**Background**

Plants that saw 150 mm wafers mount each wafer on tape in a steel ring frame. We need an open wafer frame cassette: a rack that stores these frames and is carried by hand between mounter, saw and die bonder. On each machine a lift steps the cassette up or down while a gripper draws frames out at the mouth and pushes them back. Volume is 600 a year.

**Goals**

- Hold 25 frames of up to 160 g each, wafer included.
- Be carried by one gloved hand; the handhold takes 150 N without set.
- Stack two high when full, finding its place when set down 1.5 mm out.
- Retain all frames at 30° mouth-down, with under 10 mm of fore-and-aft travel. One finger releases them with 15 N at most; no loose parts.
- Keep a hand pressing on top with 100 N off the top wafer.
- Weigh at most 1.6 kg empty.
- Cost at most €220 to make.

**Constraints**

- Frame: outside diameter 228 mm, flats 212 mm apart, bore 194 mm, 1.2 mm thick. Only ring and tape may be touched.
- Shelves: first 12.5 mm above the seat, pitch 4.8 mm, each within 0.2 mm.
- Side play at most 3 mm. A frame pushed home has its front edge at most 3 mm behind the mouth.
- Lift seat: two strips 12 mm wide, 222 mm over their outer edges. Side lips, 223 mm apart, end 50 mm behind the mouth.
- Free room for releasing frames: 25 mm beside the cassette, 20 mm ahead.
- Stowed size at most 240 mm long and 175 mm high.
- Clean air at 20 to 25 °C, drips of deionised water, washing at 50 °C in neutral detergent, then blow-drying.

**Design reasoning**

**What the seat and the frame already decide**

Twenty-five frames at 160 g make 4.0 kg, or 39 N. With 1.6 kg of cassette the hand lifts about 55 N, so the 150 N rating covers a hard snatch. At 30° mouth-down the frames push forward with 39 × sin 30°, about 20 N.

The seat strips are 12 mm wide and 222 mm over the outside, so I stand a 12 mm plate on each. That puts the inner faces 198 mm apart. Grooves 8 mm deep leave a 4 mm web and 214 mm between groove floors, which gives a 212 mm frame 2 mm of side play. The ring's bore has a radius of 97 mm and the rib tips stand 99 mm from the middle, so a frame pushed 1 mm aside still has only ring and tape over the ribs.

At 4.8 mm pitch I cut the grooves 3.8 mm wide and keep 1.0 mm ribs. Frame and tape are 1.3 mm thick, so the gripper has 2.5 mm of height to work in. A bevel 8 mm long at 30° opens the rib tips at the mouth, and small chamfers lead the frame in height.

**Shelves true to 0.2 mm**

Moulded plates come to mind first. The shelves span 115 mm, and shrinkage scatter of 0.1 to 0.2% is 0.12 to 0.23 mm, which uses up the tolerance. An extruded profile would bring the grooves almost free, but at 150 mm wide it is normally held only to several tenths, so every shelf would need cutting again. I mill the plates from 6061-T6 stock plate. The grooves run straight through from end to end, so a side cutter saws them in plain passes with no tooling to pay off over 600 sets. That is the cost aim at work. A 10 micrometre anodise stands up to neutral detergent.

The plates are 212 mm long, like the frame, and 150 mm high. They need tying together without closing mouth or rear. At the top a bridge 108 mm wide does this, with two M4 screws into each end. Screws alone would let a plate tilt in their clearance, so the bridge's 2 mm floor runs 2 mm into a keyway in each plate. The key has 0.1 mm of play over 108 mm, which lets a plate's ends move about 0.1 mm. At the foot a 25 × 5 mm flat bar is enough. Its 3 mm tongues sit in pockets under the plates, 0.5 mm clear of the seat.

With whole webs the cassette would weigh 1.82 kg, 220 g too much. So each web has four windows, 25 mm wide and 112 mm high, which take about 122 g out of each plate at the price of more milling. They are milled from outside before the grooves are sawn, and reach 0.2 mm into the grooves' depth so that no skin is left. The ribs run on across them, 7.8 mm wide and 1 mm thick. Half a frame's weight, 0.8 N in the middle of a 25 mm span, bends a rib by about 0.002 mm. Between the windows stand three posts of web, 8 mm wide, and the outer two reach at least 36 mm from the frame's centre. A frame's flat is 84 mm long and lies across all three. If a seated frame turns as far as the posts let it, about 1.5°, the ends of its flats come only 0.1 mm further out than a whole groove floor would allow. About 18 mm from home only 41 mm of web, from post to post, guides the flats. There a frame can turn 2.5°, and the ends of its flats reach 0.7 mm into the windows. The round rim then meets the next post's edge at about 20°, which should lead it back.

**Stopping the frame at the back**

A full rear wall in 2 mm aluminium would weigh about 198 × 119 × 2 × 0.0027 = 127 g. Two acetal strips, one per plate, weigh about 20 g each and meet the round rim on both sides, so they also centre it. Each stands in a channel across the ribs and reaches 7.5 mm past their tips with an R3 nose. A seated frame has its centre 1.1 mm behind mid-length. The strips are alike, milled from strip stock and tapped from the back.

**Holding 25 frames with 20 mm of room ahead**

A gate across the mouth would swing nearly 200 mm forward, and there are 20. A drop-in bar is a loose part. A door with its own hinge and latch costs several machined pieces. One bent wire can be gate, hinge and spring together, and that suits €220.

The wire is 3 mm 301 spring steel, a long C whose turned-in tips stand in two holes in one plate, 13 mm behind the mouth. Its arms are 24 mm. From hinge to frame centre is 140.3 mm; less 114 for the frame, 24 for the arm and 1.5 for half the wire, the upright passes seated frames by 0.8 mm. It stops 3° beyond the line to the frames' centre, so their push runs nearly along the arms and holds it shut. To open, it swings about 300° round the front edge and lies in a groove in the outer face. It sweeps a radius of 25.5 mm: 12.5 mm ahead of the mouth and 18.5 mm beside the plate.

The frames touch it obliquely, so 20 N forward becomes about 30 N on the upright. Spread over the shelves, that bends it with 15 × (69 − 29) = 600 N·mm. On a section modulus of 2.65 mm³ this is about 230 MPa. The preload's 1 mm bow adds about 120 MPa, and full-hard 301 yields only at about 965 MPa.

The arms are over-bent 2° each, so the wire clasps the plate. Under the plate it rides on an acetal pad with a flat ring and two seats 0.5 mm deep, one for each end of the swing. The pad's tail stops the foot of the upright in the locked position.

**A handle that must vanish for stacking**

A fixed bail would block the next cassette, so the handle folds. Between the bridge's floor and the plates' top edges there are 10 mm. A single folding handle could be only about 8 mm thick, which cuts into a gloved hand. Two of them, 8 mm each, rise about 106° until they meet and make a grip 16 mm wide at the top and 20 mm at the fingers. Folded, their highest point is 0.5 mm below the top edges.

The handles are milled 6061-T6, 98 mm wide, with four finger scallops. The full cassette's centre lies about 12 mm behind the grip's middle, so if one handle takes all 150 N, its rear leg carries 150 × 56/88 = 95 N. The section at an inner scallop then sees at most 95 × 34 = 3,230 N·mm on 8 × 9²/6 = 108 mm³, about 30 MPa. Each leg turns on a 3 mm dowel held in a rim on one side and a block on the other, 12 mm apart. The dowel sees at most 95 × 12/4 = 285 N·mm, or 108 MPa. Rims, blocks and screw bosses are milled in one piece with the bridge's floor.

Two 4 mm dowels stand 5 mm out of the top edges. They enter a round hole and a slot under the next cassette, both countersunk. Dowels and screws are stock stainless sizes.

Under the bridge hangs a laser-cut 1.5 mm aluminium cover, 8 mm above the top wafer. One corner is cut away for the wire. The cut begins 95 mm from the frame's centre, outside the wafer's 75.

**Putting it together**

Handles go into the bridge and the pivot dowels are pressed in from outside. The cover is screwed on from below. Each plate gets its stacking dowel and rear stop, is pushed onto its key and screwed tight on a flat table with gauge frames in the slots. Bottom bar and pad follow from below. The wire goes in last, lower tip first, then spread 3.2 mm for the upper tip.

**Against the brief**

- 25 frames: met.
- Shelf heights: to be tested. Cutting within 0.05 mm plus 0.1 mm of plate tilt leaves a little of the 0.2. The test must also show that sawing leaves the ribs true across the windows.
- Side play: met for seated frames, 2.0 mm, or 2.2 mm at the ends of a turned frame's flats. On the way in or out these ends can have 3.4 mm, which is over the 3 mm: the posts must be widened or moved, unless the buyer confirms that the limit is for seated frames only. A test must show that frames pass the posts' edges without catching. Front edge behind the mouth: met, 1.1 mm.
- Only ring and tape touched: met, by 1 mm with the frame hard over.
- One gloved hand: to be tested; four fingers have 78 mm between the legs, but the hand must also raise both handles against their return springs.
- 150 N on the handhold: met by calculation, even on one handle: 30 MPa in the grip, where 6061-T6 yields at about 240, and 108 MPa in the dowels, where 304 yields at about 205.
- Stacking: missed until the handles have return springs. With both folded, the pins catch when 2 mm out. But let go after carrying, the handles lean on each other, about 15° past upright, and stay up.
- Retention at 30° and travel: to be tested. Unloaded travel is about 4 mm with the frame hard over and the wire bowed 1 mm; load adds some.
- Release force: to be tested. I estimate 3 to 12 N. No loose parts: met, the wire stays in its holes when open.
- Hand on top: to be tested. I estimate the cover's rear edge sinks at least 5 mm, and less over the wafer.
- Mass: met by calculation as drawn, 1.58 kg with the windows against 1.6. That leaves 20 g for the handles' return springs, so the mass with springs isn't shown until they are designed and a sample is weighed.
- Cost: not costed. Straight sawn grooves, the single wire, identical rear stops and stock fasteners serve it; the eight windows work against it. All pieces and the assembly must be priced against the €220 before release.
- Seat: met, 222 mm wide between the lips, with the wire's swing ahead of them, though the front 41 mm of the wire's plate is cut away underneath and does not bear.
- Room for release: met, 18.5 mm beside and 12.5 mm ahead.
- Size: met, 213 mm long with frames seated, 155 mm high over the pins.
- Washing and drying: to be tested, as are corrosion from drips of deionised water and particles shed into clean air. The bridge is a tray and holds water until the cassette is tipped; it needs drain slots, or the buyer's word that tipping will do.

Some weak spots stay open. The 1.0 mm ribs dislike knocks, most of all across the windows, and so does the web behind the wire's parking groove, where only 1 mm is left between that groove and the frame slots. Knock tests must settle whether either has to be thickened. The wire's upper tip stands only 3.2 mm deep with no clip, so a drop onto the mouth needs a test. A handle swung up alone can fall onto the other and must be folded back before stacking. If that is forgotten, a full cassette set on top misses its pins and can fall, so before release each handle needs a return spring that folds it flat from any position; its torque, room and cost are still open. The model doesn't yet have these springs.

design.py (build123d, millimetres) builds the pieces and their assembly, and ends with product, the parts list, where each made piece names the folder of its shop programs. Its other words: bodies: what moves as one, the first standing still; joins: how the copies of a body hold; joints: a tree, each at 0 in the pose drawn; holds_by: the pair that keeps a setting, or hand, or load; flexible: thin and springy; stops: copies that meet at the end of a range; order: each copy with the way it comes from, and how far; show: about six seconds of the product at work; comes_out: pulls right out; prop: only held or worked on; bends: pressed aside as the other moves; carries: the load of its use; yearly: how many are made in a year; spec: the ratings, loads, sizes and flows of such a product; tolerances: datums, sizes and fits that matter, by piece.

FILE: design.py
"""Wafer frame cassette: 25 slots for 150 mm film frames. The mouth faces +x."""
from math import asin, cos, degrees, radians, sqrt, tan

from build123d import *


LENGTH, WIDTH, HEIGHT = 212, 222, 150
EDGE = 0.5  # chamfer on the edges that a hand meets
PITCH = {3: 0.5, 4: 0.7}
CLEARANCE = {3: 3.4, 4: 4.5}
PRESS = 0.02  # dowel holes are reamed this much under size

# Side plates
PLATE_T, CORNER_R = 12, 1.5
FRONT, INSIDE = LENGTH / 2, WIDTH / 2 - PLATE_T
SLOTS, SLOT_PITCH, SLOT_W, SLOT_DEPTH = 25, 4.8, 3.8, 8
FIRST_SHELF = 12.5
SLOTS_TOP = FIRST_SHELF + (SLOTS - 1) * SLOT_PITCH + SLOT_W
LEAD_L, LEAD_ANGLE = 8, 30  # bevel that leads a frame's rim onto the ribs
TAPER_L, TAPER = 0.5, 0.15  # chamfers on the rib ends
WINDOWS, WINDOW_PITCH, WINDOW_W, WINDOW_H, WINDOW_R = 4, 33, 25, 112, 5  # in the web only: the ribs run on across them
WINDOW_LAP = 0.2  # the windows reach this far into the grooves, so that no skin is left
PIN_D, PIN_L, PIN_PROUD, PIN_Y = 4, 12, 5, 7  # locating pins; y from the rib tips
SOCKET_D, SOCKET_L, SOCKET_DEPTH, SOCKET_LEAD = 4.2, 5, 6, 1.5  # countersunk hole and slot for the pins of the cassette below

# Bridge
BRIDGE_X, BRIDGE_W, BRIDGE_T, RIM_W = 11, 108, 12, 4
FLOOR_T = 2
KEY_L = 2  # the floor runs on into a keyway in each plate and sets it level
KEYWAY_L, KEYWAY_W, KEYWAY_DEPTH = BRIDGE_W + 1, FLOOR_T + 0.1, KEY_L + 0.4
BRIDGE_Z = HEIGHT - BRIDGE_T
BLOCK_PITCH, BLOCK_W, BLOCK_L, BLOCK_CHAMFER, BOSS_L = 58, 18, 112, 2, 16
BRIDGE_SCREWS = [(BRIDGE_X + s * BLOCK_PITCH / 2, HEIGHT - BRIDGE_T / 2) for s in (-1, 1)]
BRIDGE_BORE_D, BRIDGE_BORE_DEPTH = 8.5, 4.5
BRIDGE_THREAD = 10
PIVOT_Y, PIVOT_Z = 19, 7.5
PIVOT_D, PIVOT_L, EYE_D = 3, 24, 3.2  # dowels tight in rim and block, free in the handle
PIVOT_DEPTH = (BRIDGE_W - BLOCK_PITCH + BLOCK_W) / 2  # through the block, so that a dowel can be driven out

# Handles
HANDLE_W, HANDLE_T, REACH, LEG_W, GRIP_W = 98, 8, 59, 10, 9
HANDLE_CORNER_R, HANDLE_EDGE_R = 10, 1
FINGER_PITCH, CREST_R, CREST_BEVEL, CREST_ANGLE = 20, 4, 4, 30
FINGER_R = HANDLE_W / 2 - LEG_W - 1.5 * FINGER_PITCH
WAVE = degrees(asin(FINGER_PITCH / 2 / (FINGER_R + CREST_R)))
CREST_Y = REACH - GRIP_W - (FINGER_R + CREST_R) * (1 - cos(radians(WAVE)))
DROOP = degrees(asin((PIVOT_Z - HANDLE_T / 2 - FLOOR_T) / (REACH - HANDLE_EDGE_R)))  # the grip lies on the tray's floor
CARRY = DROOP + 90 + degrees(asin((PIVOT_Y - HANDLE_T / 2) / REACH))  # the two grips meet
FLOP = DROOP + 180 - degrees(asin(HANDLE_T / (2 * PIVOT_Y)))  # one handle lies on the other

# Wire stop; y from the rib tips of the lock plate
WIRE_D = 3
ARM = 24  # the upright passes seated frames by 0.8, and leaves them 1.2 of travel when locked
BEND_R = 2 * WIRE_D  # the tightest that spring wire bears
HINGE_X, HINGE_Y = FRONT - 13, 5
NOTCH_X, NOTCH_Z, UPPER_ARM_Z = BRIDGE_X + BRIDGE_W / 2, 135.5, 140.5
NOTCH_R, RELIEF_Z, HINGE_HOLE_D = 4.5, 7, 3.2
UPPER_TIP_Z, LOWER_TIP_Z = SLOTS_TOP + 0.8, FIRST_SHELF - 0.5
PRELOAD = 2  # degrees that each arm is bent further than it sits
BOW = 1  # the preload bows the upright this far toward the hinge
PARK_W = 6  # groove in the outer face, in which the upright lies flush
PARKED = -degrees(asin((PLATE_T - HINGE_Y - WIRE_D / 2) / ARM))
PARK_X = HINGE_X - (ARM - BOW) * cos(radians(PARKED))
LOCKED = 45  # 3 degrees past the line from the hinge to the frames' centre: their push runs along the arms and can't open it
SWING = 360 + PARKED - LOCKED

# Detent pad, on which the wire's lower arm rides; x and y from the hinge
PAD_R, PAD_T, PAD_BORE, PAD_CORNER_R = 11, 3.5, 11, 2
TAIL_L, TAIL_W = HINGE_X - NOTCH_X - 0.5, 20
PAD_SCREWS = [(-15, -1.5), (-23, -1.5)]
DETENT, SEAT_R, SEAT_L = 0.5, 5, 30  # seats with flanks of 26 degrees
PAD_Z = RELIEF_Z - PAD_T
LOWER_ARM_Z = PAD_Z + DETENT - WIRE_D / 2

# Cover
COVER_W, COVER_T, COVER_R = 197, 1.5, 2
COVER_CUT_Y = 68  # the corner is cut away for the wire's swing
COVER_SCREWS = [(s * 33, t * 48) for s in (-1, 1) for t in (-1, 1)]
COVER_HOLE_D, PAN_THREAD = 3.8, 7.5

# Rear stops
STOP_X = 35 - FRONT
STOP_SCREWS = [(STOP_X, 31), (STOP_X, 103)]
STOP_BORE_D, STOP_BORE_DEPTH = 6.5, 2.5
CHANNEL_W, STOP_H, NOSE_R, STOP_PLAY = 8, 15.5, 3, 0.2
STOP_W, STOP_L = CHANNEL_W - STOP_PLAY, SLOTS_TOP - FIRST_SHELF - 2 * STOP_PLAY
STOP_Z = (FIRST_SHELF + SLOTS_TOP) / 2

# Bottom bar
BAR_X, BAR_W, BAR_T, BAR_Z, BAR_CHAMFER = -20, 25, 5, 0.5, 1
TONGUE_L, TONGUE_T, TONGUE_R, TONGUE_PLAY = 9, 3, 3, 0.5
BAR_SCREW_PITCH, BAR_THREAD, SINK_D = 13, 6, 6.72
POCKET_Z = BAR_Z + TONGUE_T

# Film frame 150 with its tape and a 150 wafer, in the middle slot against the rear stops
FRAME_D, FRAME_BORE, FRAME_FLATS, FRAME_T, FRAME_NOTCHES = 228, 194, 212, 1.2, (60.4, -63.5)
TAPE_D, TAPE_T, WAFER_D, WAFER_T, WAFER_FLAT = 204, 0.1, 150, 0.675, 57.5
FRAME_X = STOP_X + STOP_W / 2 - NOSE_R + sqrt((FRAME_D / 2 + NOSE_R) ** 2 - (INSIDE + SLOT_DEPTH - STOP_H + NOSE_R) ** 2)
FRAME_Z = FIRST_SHELF + SLOTS // 2 * SLOT_PITCH

STANDING = (Align.CENTER, Align.CENTER, Align.MIN)
HANGING = (Align.CENTER, Align.CENTER, Align.MAX)


def drill_depth(size, thread):
    return thread + 3 * PITCH[size]


def tapped_hole(size, thread):
    """The room of a blind tapped hole, down from z = 0."""
    with BuildPart() as hole:
        Cylinder(size / 2, thread, align=HANGING)
        Cylinder((size - PITCH[size]) / 2, drill_depth(size, thread), align=HANGING)
    return hole.part


def plate_outline(notched):
    with BuildSketch() as outline:
        Rectangle(LENGTH, HEIGHT, align=(Align.CENTER, Align.MIN))
        if notched:
            with Locations((NOTCH_X, NOTCH_Z)):
                RectangleRounded(LENGTH, HEIGHT, NOTCH_R, align=Align.MIN, mode=Mode.SUBTRACT)
        columns = outline.vertices().group_by(Axis.X)
        fillet(columns[0] + columns[-1], CORNER_R)
    return outline.sketch


def ribbed_plate(notched):
    """What both plates share. The rib tips lie at y = 0, the outer face toward -y."""
    outline = plate_outline(notched)
    outer = Plane.XZ.offset(PLATE_T)
    with BuildPart() as plate:
        with BuildSketch(Plane.XZ):
            add(outline)
        extrude(amount=PLATE_T)
        # Windows in the web, into which the grooves open
        with BuildSketch(Plane.XZ.offset(SLOT_DEPTH - WINDOW_LAP)):
            with Locations((0, STOP_Z)), GridLocations(WINDOW_PITCH, 0, WINDOWS, 1):
                RectangleRounded(WINDOW_W, WINDOW_H, WINDOW_R)
        extrude(amount=PLATE_T, mode=Mode.SUBTRACT)
        with Locations(outer):
            with Locations(*BRIDGE_SCREWS):
                CounterBoreHole(CLEARANCE[4] / 2, BRIDGE_BORE_D / 2, BRIDGE_BORE_DEPTH)
            with Locations(*STOP_SCREWS):
                CounterBoreHole(CLEARANCE[3] / 2, STOP_BORE_D / 2, STOP_BORE_DEPTH)
        chamfer(plate.faces().sort_by(Axis.Y)[0].edges(), EDGE)
        # Grooves, flared at the mouth, and the rear stop's channel across the ribs
        with BuildSketch(Plane.XZ):
            with Locations(*[(0, FIRST_SHELF + i * SLOT_PITCH) for i in range(SLOTS)]):
                Polygon((-FRONT, 0), (FRONT - TAPER_L, 0), (FRONT, -TAPER),
                        (FRONT, SLOT_W + TAPER), (FRONT - TAPER_L, SLOT_W), (-FRONT, SLOT_W), align=None)
            with Locations((STOP_X, STOP_Z)):
                Rectangle(CHANNEL_W, STOP_L)
        extrude(amount=SLOT_DEPTH, mode=Mode.SUBTRACT)
        # Keyway for the bridge
        with BuildSketch(Plane.XZ), Locations((BRIDGE_X, BRIDGE_Z + KEYWAY_W / 2)):
            SlotCenterToCenter(KEYWAY_L, KEYWAY_W)
        extrude(amount=KEYWAY_DEPTH, mode=Mode.SUBTRACT)
        # Lead-in bevel
        with BuildSketch():
            Polygon((FRONT, 0), (FRONT - LEAD_L, 0), (FRONT, -LEAD_L * tan(radians(LEAD_ANGLE))), align=None)
        extrude(amount=HEIGHT, mode=Mode.SUBTRACT)
        # Pocket and threads for the bottom bar
        with BuildSketch(), Locations((BAR_X, 0)):
            RectangleRounded(BAR_W + 2 * TONGUE_PLAY, 2 * (TONGUE_L + TONGUE_PLAY), TONGUE_R + TONGUE_PLAY)
        extrude(amount=POCKET_Z, mode=Mode.SUBTRACT)
        with Locations(Location((BAR_X, -TONGUE_L / 2, POCKET_Z), (180, 0, 0))), GridLocations(BAR_SCREW_PITCH, 0, 2, 1):
            add(tapped_hole(3, BAR_THREAD), mode=Mode.SUBTRACT)
        with Locations((0, -PIN_Y, HEIGHT)):
            Hole((PIN_D - PRESS) / 2, PIN_L - PIN_PROUD)
    return plate.part


def make_plain_plate():
    with BuildPart() as plate:
        add(ribbed_plate(notched=False))
        with BuildSketch(), Locations((0, -PIN_Y)):
            SlotOverall(SOCKET_L, SOCKET_D, rotation=90)
        extrude(amount=SOCKET_DEPTH, mode=Mode.SUBTRACT)
        chamfer(plate.edges(Select.LAST).group_by(Axis.Z)[0], SOCKET_LEAD)
    return plate.part


def make_lock_plate():
    with BuildPart() as plate:
        mirror(ribbed_plate(notched=True), about=Plane.XZ)
        with Locations((0, PIN_Y)):
            Cylinder(SOCKET_D / 2, SOCKET_DEPTH, align=STANDING, mode=Mode.SUBTRACT)
        chamfer(plate.edges(Select.LAST).group_by(Axis.Z)[0], SOCKET_LEAD)
        # Relief for the detent pad; its threads and the lower hinge hole open into the first groove
        with Locations((NOTCH_X, 0)):
            Box(FRONT - NOTCH_X, PLATE_T, RELIEF_Z, align=Align.MIN, mode=Mode.SUBTRACT)
        with Locations(Location((HINGE_X, HINGE_Y, RELIEF_Z), (180, 0, 0))):
            CounterSinkHole(HINGE_HOLE_D / 2, HINGE_HOLE_D / 2 + EDGE, FIRST_SHELF - RELIEF_Z, 90)
        with Locations((HINGE_X, HINGE_Y)), Locations(*PAD_SCREWS):
            Cylinder(1.5, FIRST_SHELF, align=STANDING, mode=Mode.SUBTRACT)
        # Upper hinge hole: the wire's tip stands on its floor
        with Locations((HINGE_X, HINGE_Y, NOTCH_Z)):
            Hole(HINGE_HOLE_D / 2, NOTCH_Z - UPPER_TIP_Z)
        # Parking groove
        with BuildSketch(), Locations((PARK_X, PLATE_T)):
            Rectangle(PARK_W, 2 * WIRE_D)
        extrude(amount=HEIGHT, mode=Mode.SUBTRACT)
    return plate.part


def make_bridge():
    with BuildPart() as bridge:
        Box(BRIDGE_W, 2 * (INSIDE + KEY_L), FLOOR_T, align=STANDING)
        with BuildSketch():
            with GridLocations(BRIDGE_W - RIM_W, 0, 2, 1):
                Rectangle(RIM_W, 2 * INSIDE)
            with GridLocations(BLOCK_PITCH, 0, 2, 1):
                Rectangle(BLOCK_W, BLOCK_L)
            with GridLocations(BLOCK_PITCH, 2 * INSIDE - BOSS_L, 2, 2):
                Rectangle(BLOCK_W, BOSS_L)
        extrude(amount=BRIDGE_T)
        chamfer(bridge.edges().group_by(Axis.Z)[-1], EDGE)
        # Wider chamfers where the fingers pass: between the blocks, and at their ends
        with BuildSketch(Plane.XZ), Locations((0, BRIDGE_T - BLOCK_CHAMFER / 2)):
            Trapezoid(BLOCK_PITCH - BLOCK_W + 2 * BLOCK_CHAMFER, BLOCK_CHAMFER, 45, rotation=180)
        extrude(amount=BLOCK_L / 2, both=True, mode=Mode.SUBTRACT)
        with BuildSketch(Plane.YZ):
            with Locations((BLOCK_L / 2, BRIDGE_T)):
                Polygon((0, 0), (-BLOCK_CHAMFER, 0), (0, -BLOCK_CHAMFER), align=None)
            mirror(about=Plane.YZ)
        extrude(amount=(BLOCK_PITCH + BLOCK_W) / 2, both=True, mode=Mode.SUBTRACT)
        for s in (-1, 1):
            with Locations(Location((0, s * INSIDE, BRIDGE_T / 2), (-s * 90, 0, 0))), GridLocations(BLOCK_PITCH, 0, 2, 1):
                add(tapped_hole(4, BRIDGE_THREAD), mode=Mode.SUBTRACT)
            with Locations(Location((s * BRIDGE_W / 2, 0, PIVOT_Z), (0, s * 90, 0))), GridLocations(0, 2 * PIVOT_Y, 1, 2):
                Hole((PIVOT_D - PRESS) / 2, PIVOT_DEPTH)
        with Locations(*COVER_SCREWS):
            add(tapped_hole(3, PAN_THREAD), rotation=(180, 0, 0), mode=Mode.SUBTRACT)
    return bridge.part


def handle_outline():
    """A U with four finger scallops; the pivots lie on the x axis."""
    outer, inner, heel = HANDLE_W / 2, HANDLE_W / 2 - LEG_W, -HANDLE_T / 2
    corner, finger, crest = (FINGER_R, 90 + WAVE), (FINGER_R, 2 * WAVE), (CREST_R, -2 * WAVE)
    with BuildSketch() as outline:
        with BuildLine():
            Polyline((-inner, heel), (-outer, heel), (-outer, REACH), (outer, REACH), (outer, heel), (inner, heel))
            last = Line((inner, heel), (inner, REACH - GRIP_W - FINGER_R))
            for radius, sweep_angle in (corner, crest, finger, crest, finger, crest, corner):
                last = JernArc(last @ 1, last % 1, radius, sweep_angle)
            Line(last @ 1, (-inner, heel))
        make_face()
        fillet(outline.vertices().group_by(Axis.Y)[-1], HANDLE_CORNER_R)
    return outline.sketch


def make_handle():
    top = HANDLE_T / 2
    with BuildPart() as handle:
        extrude(handle_outline(), amount=top, both=True)
        levels = handle.edges().group_by(Axis.Z)
        fillet((levels[0] + levels[-1]).filter_by_position(Axis.Y, 0, REACH), HANDLE_EDGE_R)
        # Heels, round about the pivots
        with BuildSketch(Plane.YZ):
            SlotCenterPoint((REACH, 0), (0, 0), HANDLE_T)
        extrude(amount=HANDLE_W, both=True, mode=Mode.INTERSECT)
        # The three crests are bevelled on both faces
        with BuildSketch(Plane.YZ):
            Polygon((CREST_Y, top), (CREST_Y, top - CREST_BEVEL * tan(radians(CREST_ANGLE))), (CREST_Y + CREST_BEVEL, top), align=None)
            mirror(about=Plane.XZ)
        extrude(amount=1.5 * FINGER_PITCH, both=True, mode=Mode.SUBTRACT)
        Cylinder(EYE_D / 2, HANDLE_W, rotation=(0, 90, 0), mode=Mode.SUBTRACT)
    return handle.part


def make_wire_stop():
    # As fitted, the upright bows toward the hinge; it is drawn straight
    with BuildPart() as wire:
        with BuildLine(Plane.XZ):
            FilletPolyline((0, LOWER_TIP_Z), (0, LOWER_ARM_Z), (-ARM, LOWER_ARM_Z),
                           (-ARM, UPPER_ARM_Z), (0, UPPER_ARM_Z), (0, UPPER_TIP_Z), radius=BEND_R)
        with BuildSketch(Plane.XY.offset(LOWER_TIP_Z)):
            Circle(WIRE_D / 2)
        sweep()
    return wire.part


def pad_outline():
    """A disc round the hinge, cut back to the outer face, and a tail whose slanted edge stops the locked wire."""
    apex = WIRE_D / 2 / cos(radians(LOCKED))
    with BuildSketch() as outline:
        Circle(PAD_R)
        with Locations((0, PLATE_T - HINGE_Y)):
            Rectangle(2 * PAD_R, PAD_R, align=(Align.CENTER, Align.MIN), mode=Mode.SUBTRACT)
        with Locations((0, apex)):
            Polygon((0, 0), (-TAIL_L, 0), (-TAIL_L, -TAIL_W), (-TAIL_W / tan(radians(LOCKED)), -TAIL_W), align=None)
        fillet(outline.vertices().filter_by_position(Axis.X, -TAIL_L - 1, PAD_R - 1), PAD_CORNER_R)
    return outline.sketch


def make_detent_pad():
    with BuildPart() as pad:
        extrude(pad_outline(), amount=PAD_T)
        Hole(PAD_BORE / 2)
        with Locations(*PAD_SCREWS):
            Hole(CLEARANCE[3] / 2)
        with Locations(*[Location((0, 0, DETENT - SEAT_R), (0, 0, angle)) for angle in (LOCKED, PARKED)]):
            with Locations(Rot(0, -90, 0)):
                Cylinder(SEAT_R, SEAT_L, align=STANDING, mode=Mode.SUBTRACT)
    return pad.part


def cover_outline():
    with BuildSketch() as outline:
        Rectangle(LENGTH, COVER_W)
        with Locations((NOTCH_X, COVER_CUT_Y)):
            Rectangle(LENGTH, COVER_W, align=Align.MIN, mode=Mode.SUBTRACT)
        fillet(outline.vertices(), COVER_R)
    return outline.sketch


def make_cover():
    with BuildPart() as cover:
        extrude(cover_outline(), amount=COVER_T)
        with Locations((BRIDGE_X, 0)), Locations(*COVER_SCREWS):
            Hole(COVER_HOLE_D / 2)
    return cover.part


def make_rear_stop():
    """Its back lies at y = 0, its nose toward +y."""
    with BuildPart() as stop:
        Box(STOP_W, STOP_H, STOP_L, align=(Align.CENTER, Align.MIN, Align.CENTER))
        fillet(stop.edges().filter_by(Axis.Z).group_by(Axis.Y)[-1], NOSE_R)
        with Locations(Plane.XZ), Locations(*[(0, z - STOP_Z) for _, z in STOP_SCREWS]):
            add(tapped_hole(3, PAN_THREAD), mode=Mode.SUBTRACT)
    return stop.part


def make_bottom_bar():
    with BuildPart() as bar:
        Box(BAR_W, 2 * INSIDE, BAR_T, align=STANDING)
        chamfer(bar.edges().filter_by(Axis.Y).group_by(Axis.Z)[-1], BAR_CHAMFER)
        with BuildSketch():
            RectangleRounded(BAR_W, 2 * (INSIDE + TONGUE_L), TONGUE_R)
        extrude(amount=TONGUE_T)
        with Locations(Rot(180, 0, 0)), GridLocations(BAR_SCREW_PITCH, 2 * INSIDE + TONGUE_L, 2, 2):
            CounterSinkHole(CLEARANCE[3] / 2, SINK_D / 2, counter_sink_angle=90)
    return bar.part


def make_dowel(d, length):
    with BuildPart() as dowel:
        Cylinder(d / 2, length, align=STANDING)
        chamfer(dowel.edges().filter_by(GeomType.CIRCLE), d / 10)
    return dowel.part


def make_cap_screw():
    """ISO 4762 M4 x 16"""
    with BuildPart() as screw:
        Cylinder(3.5, 4, align=STANDING)
        chamfer(screw.edges().sort_by(Axis.Z)[-1], 0.4)
        Cylinder(2, 16, align=HANGING)
        with BuildSketch(Plane.XY.offset(4)):
            RegularPolygon(1.5, 6, major_radius=False)
        extrude(amount=-2.2, mode=Mode.SUBTRACT)
    return screw.part


def make_pan_screw():
    """ISO 7045 M3 x 8"""
    with BuildPart() as screw:
        Cylinder(2.8, 2.4, align=STANDING)
        fillet(screw.edges().sort_by(Axis.Z)[-1], 1.2)
        Cylinder(1.5, 8, align=HANGING)
        with BuildSketch(Plane.XY.offset(2.4)):
            Rectangle(3, 0.7)
            Rectangle(0.7, 3)
        extrude(amount=-1.4, mode=Mode.SUBTRACT)
    return screw.part


def make_sunk_screw():
    """ISO 10642 M3 x 8"""
    with BuildPart() as screw:
        Cone(1.5, SINK_D / 2, SINK_D / 2 - 1.5, align=HANGING)
        Cylinder(1.5, 8, align=HANGING)
        with BuildSketch():
            RegularPolygon(1, 6, major_radius=False)
        extrude(amount=-1.3, mode=Mode.SUBTRACT)
    return screw.part


def make_film_frame():
    with BuildPart() as frame:
        with BuildSketch():
            Circle(FRAME_D / 2)
            Rectangle(FRAME_FLATS, FRAME_FLATS, mode=Mode.INTERSECT)
            Circle(FRAME_BORE / 2, mode=Mode.SUBTRACT)
            with Locations(*[(-FRAME_FLATS / 2, y) for y in FRAME_NOTCHES]):
                RegularPolygon(16, 3, mode=Mode.SUBTRACT)
        extrude(amount=FRAME_T)
    return frame.part


def make_tape():
    with BuildPart() as tape:
        Cylinder(TAPE_D / 2, TAPE_T, align=STANDING)
    return tape.part


def make_wafer():
    with BuildPart() as wafer:
        Cylinder(WAFER_D / 2, WAFER_T, align=STANDING)
        split(bisect_by=Plane.YZ.offset(-sqrt(WAFER_D ** 2 - WAFER_FLAT ** 2) / 2))
    return wafer.part


if __name__ == "__main__":
    handle, rear_stop = make_handle(), make_rear_stop()
    locating_pin, pivot_pin = make_dowel(PIN_D, PIN_L), make_dowel(PIVOT_D, PIVOT_L)
    cap_screw, pan_screw, sunk_screw = make_cap_screw(), make_pan_screw(), make_sunk_screw()
    sides = (-1, 1)
    assembly = Compound(children=[
        Location((0, -INSIDE, 0)) * make_plain_plate(),  # Plain plate-1
        Location((0, INSIDE, 0)) * make_lock_plate(),  # Lock plate-1
        Location((BRIDGE_X, 0, BRIDGE_Z)) * make_bridge(),  # Bridge-1
        Location((BAR_X, 0, BAR_Z)) * make_bottom_bar(),  # Bottom bar-1
        Location((0, 0, BRIDGE_Z - COVER_T)) * make_cover(),  # Cover-1
        Location((BRIDGE_X, -PIVOT_Y, BRIDGE_Z + PIVOT_Z), (DROOP, 0, 180)) * handle,  # Handle-1
        Location((BRIDGE_X, PIVOT_Y, BRIDGE_Z + PIVOT_Z), (-DROOP, 0, 0)) * handle,  # Handle-2
        Location((HINGE_X, INSIDE + HINGE_Y, 0), (0, 0, PARKED)) * make_wire_stop(),  # Wire stop-1
        Location((HINGE_X, INSIDE + HINGE_Y, PAD_Z)) * make_detent_pad(),  # Detent pad-1
        Location((STOP_X, -INSIDE - SLOT_DEPTH, STOP_Z)) * rear_stop,  # Rear stop-1
        Location((STOP_X, INSIDE + SLOT_DEPTH, STOP_Z), (0, 0, 180)) * rear_stop,  # Rear stop-2
        *[Location((0, s * (INSIDE + PIN_Y), HEIGHT + PIN_PROUD - PIN_L)) * locating_pin for s in sides],  # Locating pin
        *[Location((BRIDGE_X + s * BRIDGE_W / 2, t * PIVOT_Y, BRIDGE_Z + PIVOT_Z), (0, -s * 90, 0)) * pivot_pin
          for s in sides for t in sides],  # Pivot pin
        *[Location((x, s * (WIDTH / 2 - BRIDGE_BORE_DEPTH), z), (-s * 90, 0, 0)) * cap_screw
          for s in sides for x, z in BRIDGE_SCREWS],  # Bridge screw
        *[Location((x, s * (WIDTH / 2 - STOP_BORE_DEPTH), z), (-s * 90, 0, 0)) * pan_screw
          for s in sides for x, z in STOP_SCREWS],  # Stop screw
        *[Location((BRIDGE_X + x, y, BRIDGE_Z - COVER_T), (180, 0, 0)) * pan_screw for x, y in COVER_SCREWS],  # Cover screw
        *[Location((HINGE_X + x, INSIDE + HINGE_Y + y, PAD_Z), (180, 0, 0)) * pan_screw for x, y in PAD_SCREWS],  # Pad screw
        *[Location((BAR_X + t * BAR_SCREW_PITCH / 2, s * (INSIDE + TONGUE_L / 2), BAR_Z), (180, 0, 0)) * sunk_screw
          for s in sides for t in sides],  # Bar screw
        Location((FRAME_X, 0, FRAME_Z + TAPE_T)) * make_film_frame(),  # Film frame-1
        Location((FRAME_X, 0, FRAME_Z)) * make_tape(),  # Dicing tape-1
        Location((FRAME_X, 0, FRAME_Z + TAPE_T)) * make_wafer(),  # Wafer-1
    ])


def copies(name, *numbers):
    return [f"{name}-{n}" for n in numbers]


def placed(band, *points):
    return [{"at": list(point), "place": band} for point in points]


def plate_group(plate, n, side):
    return {"group": plate, "steps": [
        {"put": copies(plate, 1)},
        {"put": copies("Locating pin", n), "from": [0, 0, 1], "travel": 15},
        {"put": copies("Rear stop", n), "from": [0, -side, 0], "travel": 20},
        {"put": copies("Stop screw", 2 * n - 1, 2 * n), "from": [0, side, 0], "travel": 20}]}


STAINLESS = {"material": "stainless steel 304", "finish": "stainless steel"}
BLACK = "#171a1f anodised"
product = {
    "name": "Wafer frame cassette, 25 slots, 150 mm",
    "yearly": 600,
    "pieces": {
        "Plain plate": {"folder": "plain_plate", "material": "aluminium 6061-T6", "finish": BLACK},
        "Lock plate": {"folder": "lock_plate", "material": "aluminium 6061-T6", "finish": BLACK},
        "Bridge": {"folder": "bridge", "material": "aluminium 6061-T6", "finish": BLACK},
        "Bottom bar": {"folder": "bottom_bar", "material": "aluminium 6061-T6", "finish": BLACK},
        "Handle": {"folder": "handle", "material": "aluminium 6061-T6", "finish": BLACK},
        "Cover": {"folder": "cover", "material": "aluminium 6061-T6", "finish": "#c4c6c4 anodised"},
        "Rear stop": {"folder": "rear_stop", "material": "acetal (POM)", "finish": "black plastic"},
        "Detent pad": {"folder": "detent_pad", "material": "acetal (POM)", "finish": "black plastic"},
        "Wire stop": {"folder": "wire_stop", "flexible": True, "material": "stainless spring steel 301", "finish": "stainless steel"},
        "Locating pin": {"bought": "ISO2338 4x12", **STAINLESS},
        "Pivot pin": {"bought": "ISO2338 3x24", **STAINLESS},
        "Bridge screw": {"bought": "ISO4762 M4x16", **STAINLESS},
        "Stop screw": {"bought": "ISO7045 M3x8", **STAINLESS},
        "Cover screw": {"bought": "ISO7045 M3x8", **STAINLESS},
        "Pad screw": {"bought": "ISO7045 M3x8", **STAINLESS},
        "Bar screw": {"bought": "ISO10642 M3x8", **STAINLESS},
        "Film frame": {"bought": "film frame 150", "material": "stainless steel 420", "finish": "stainless steel", "grams": 90, "prop": True},
        "Dicing tape": {"bought": "dicing tape 0.1", "material": "PVC", "finish": "#7fb2e0 plastic", "grams": 4, "prop": True},
        "Wafer": {"bought": "wafer 150", "material": "silicon", "finish": "chrome", "grams": 28, "prop": True},
    },
    "bodies": {"rack": ["Plain plate-1"], "near handle": ["Handle-1"], "far handle": ["Handle-2"], "wire": ["Wire stop-1"],
               "film frame": ["Film frame-1", "Dicing tape-1", "Wafer-1"]},
    "joins": [["Locating pin-1", "Plain plate-1", "press"], ["Locating pin-2", "Lock plate-1", "press"],
              *[[pin, "Bridge-1", "press"] for pin in copies("Pivot pin", 1, 2, 3, 4)],
              ["Dicing tape-1", "Film frame-1", "glue"], ["Wafer-1", "Dicing tape-1", "glue"]],
    "joints": [
        # Each handle also floats 1 either way along its pins
        *[{"name": name, "type": "hinge", "on": "rack", "moves": name, "at": [BRIDGE_X, s * PIVOT_Y, BRIDGE_Z + PIVOT_Z],
           "axis": [s, 0, 0], "range": [0, FLOP], "holds_by": "hand"} for name, s in (("near handle", -1), ("far handle", 1))],
        {"name": "lock", "type": "hinge", "on": "rack", "moves": "wire", "at": [HINGE_X, INSIDE + HINGE_Y, NOTCH_Z],
         "axis": [0, 0, -1], "range": [0, SWING], "holds_by": ["Wire stop-1", "Detent pad-1"]},
        {"name": "unload", "type": "slide", "on": "rack", "moves": "film frame", "at": [FRAME_X, 0, FRAME_Z],
         "axis": [1, 0, 0], "range": [0, LENGTH], "comes_out": True},
    ],
    "stops": [
        {"joint": "near handle", "at": 0, "between": ["Handle-1", "Bridge-1"]},
        {"joint": "far handle", "at": 0, "between": ["Handle-2", "Bridge-1"]},
        {"joint": "near handle", "at": FLOP, "between": ["Handle-1", "Handle-2"]},
        {"joint": "far handle", "at": FLOP, "between": ["Handle-2", "Handle-1"]},
        {"joint": "lock", "at": 0, "between": ["Wire stop-1", "Lock plate-1"]},
        {"joint": "lock", "at": SWING, "between": ["Wire stop-1", "Detent pad-1"]},
        {"joint": "unload", "at": 0, "between": ["Film frame-1", "Rear stop-1"]},
    ],
    "bends": [["Wire stop-1", "Detent pad-1"]],
    "order": [
        {"put": ["Bridge-1"]},
        {"put": copies("Handle", 1, 2), "from": [0, 0, 1], "travel": 20},
        {"put": copies("Pivot pin", 1, 2), "from": [-1, 0, 0], "travel": 30},
        {"put": copies("Pivot pin", 3, 4), "from": [1, 0, 0], "travel": 30},
        {"put": ["Cover-1"], "from": [0, 0, -1], "travel": 20},
        {"put": copies("Cover screw", 1, 2, 3, 4), "from": [0, 0, -1], "travel": 20},
        plate_group("Plain plate", 1, -1),
        {"put": ["@Plain plate"], "from": [0, -1, 0], "travel": 30},
        {"put": copies("Bridge screw", 1, 2), "from": [0, -1, 0], "travel": 30},
        plate_group("Lock plate", 2, 1),
        {"put": ["@Lock plate"], "from": [0, 1, 0], "travel": 30},
        {"put": copies("Bridge screw", 3, 4), "from": [0, 1, 0], "travel": 30},
        {"put": ["Bottom bar-1"], "from": [0, 0, -1], "travel": 20},
        {"put": copies("Bar screw", 1, 2, 3, 4), "from": [0, 0, -1], "travel": 20},
        {"put": ["Detent pad-1"], "from": [0, 0, -1], "travel": 20},
        {"put": copies("Pad screw", 1, 2), "from": [0, 0, -1], "travel": 20},
        {"put": ["Wire stop-1"], "from": [0, 1, 0], "travel": 15},  # lower tip first, then spread 3.2 for the upper
        {"group": "mounted wafer", "steps": [
            {"put": ["Dicing tape-1"]}, {"put": ["Film frame-1", "Wafer-1"], "from": [0, 0, 1], "travel": 10}]},
        {"put": ["@mounted wafer"], "from": [1, 0, 0], "travel": WIDTH},
    ],
    "show": [
        {"move": {"unload": 90}, "seconds": 1},
        {"move": {"unload": 0}, "seconds": 1},
        {"move": {"lock": SWING}, "seconds": 1.2},
        {"move": {"near handle": CARRY, "far handle": CARRY}, "seconds": 1},
        {"move": {"near handle": 0, "far handle": 0}, "seconds": 0.8},
        {"move": {"lock": 0}, "seconds": 1.2},
    ],
    "carries": [{"on": ["Plain plate-1", "Lock plate-1"], "newtons": 100}],  # 25 frames, and a full cassette on top
    "tolerances": {
        **{plate: {"general": "ISO 2768-mK", "datums": [[FRONT / 2, s * PLATE_T / 2, 0], [BRIDGE_X, 0, HEIGHT - BRIDGE_T / 2]],
                   "features": placed(0.05, *[(0, s * SLOT_DEPTH / 2, z) for z in (FIRST_SHELF, SLOTS_TOP - SLOT_W)],
                                      (0, s * SLOT_DEPTH, STOP_Z),
                                      *[(STOP_X + t * CHANNEL_W / 2, s * SLOT_DEPTH / 2, STOP_Z + SLOT_PITCH / 2) for t in (-1, 1)])
                   + placed(0.02, *[(BRIDGE_X, s * KEY_L / 2, BRIDGE_Z + z) for z in (0, KEYWAY_W)])}
           for plate, s in (("Plain plate", -1), ("Lock plate", 1))},
        "Bridge": {"general": "ISO 2768-mK", "datums": [[0, 0, 0]],
                   "features": placed(0.05, *[(BLOCK_PITCH / 2, s * INSIDE, FLOOR_T + 1) for s in (-1, 1)])
                   + placed(0.03, (0, INSIDE + KEY_L / 2, FLOOR_T))},
        "Rear stop": {"general": "ISO 2768-mK", "datums": [[0, 0, 0]],
                      "features": placed(0.05, (0, STOP_H, 0), *[(s * STOP_W / 2, STOP_H / 2, 0) for s in (-1, 1)])},
    },
    "spec": {
        "size": [LENGTH, WIDTH, HEIGHT + PIN_PROUD], "wafer": 150, "range_c": [15, 50],
        "grams": 1580,  # empty
        "mates": [["Lock plate-1", "frame slots 150", [FRAME_X, 0, z], [0, 0, 1]] for z in (FIRST_SHELF, FRAME_Z, SLOTS_TOP - SLOT_W)],
        "loads": [*[{"on": name, "newtons": 75, "way": [0, 0, 1]} for name in copies("Handle", 1, 2)],  # with the handles raised
                  {"on": "Wire stop-1", "newtons": 20, "way": [1, 0, 0]}],  # 25 frames at 30 degrees of tilt
    },
}
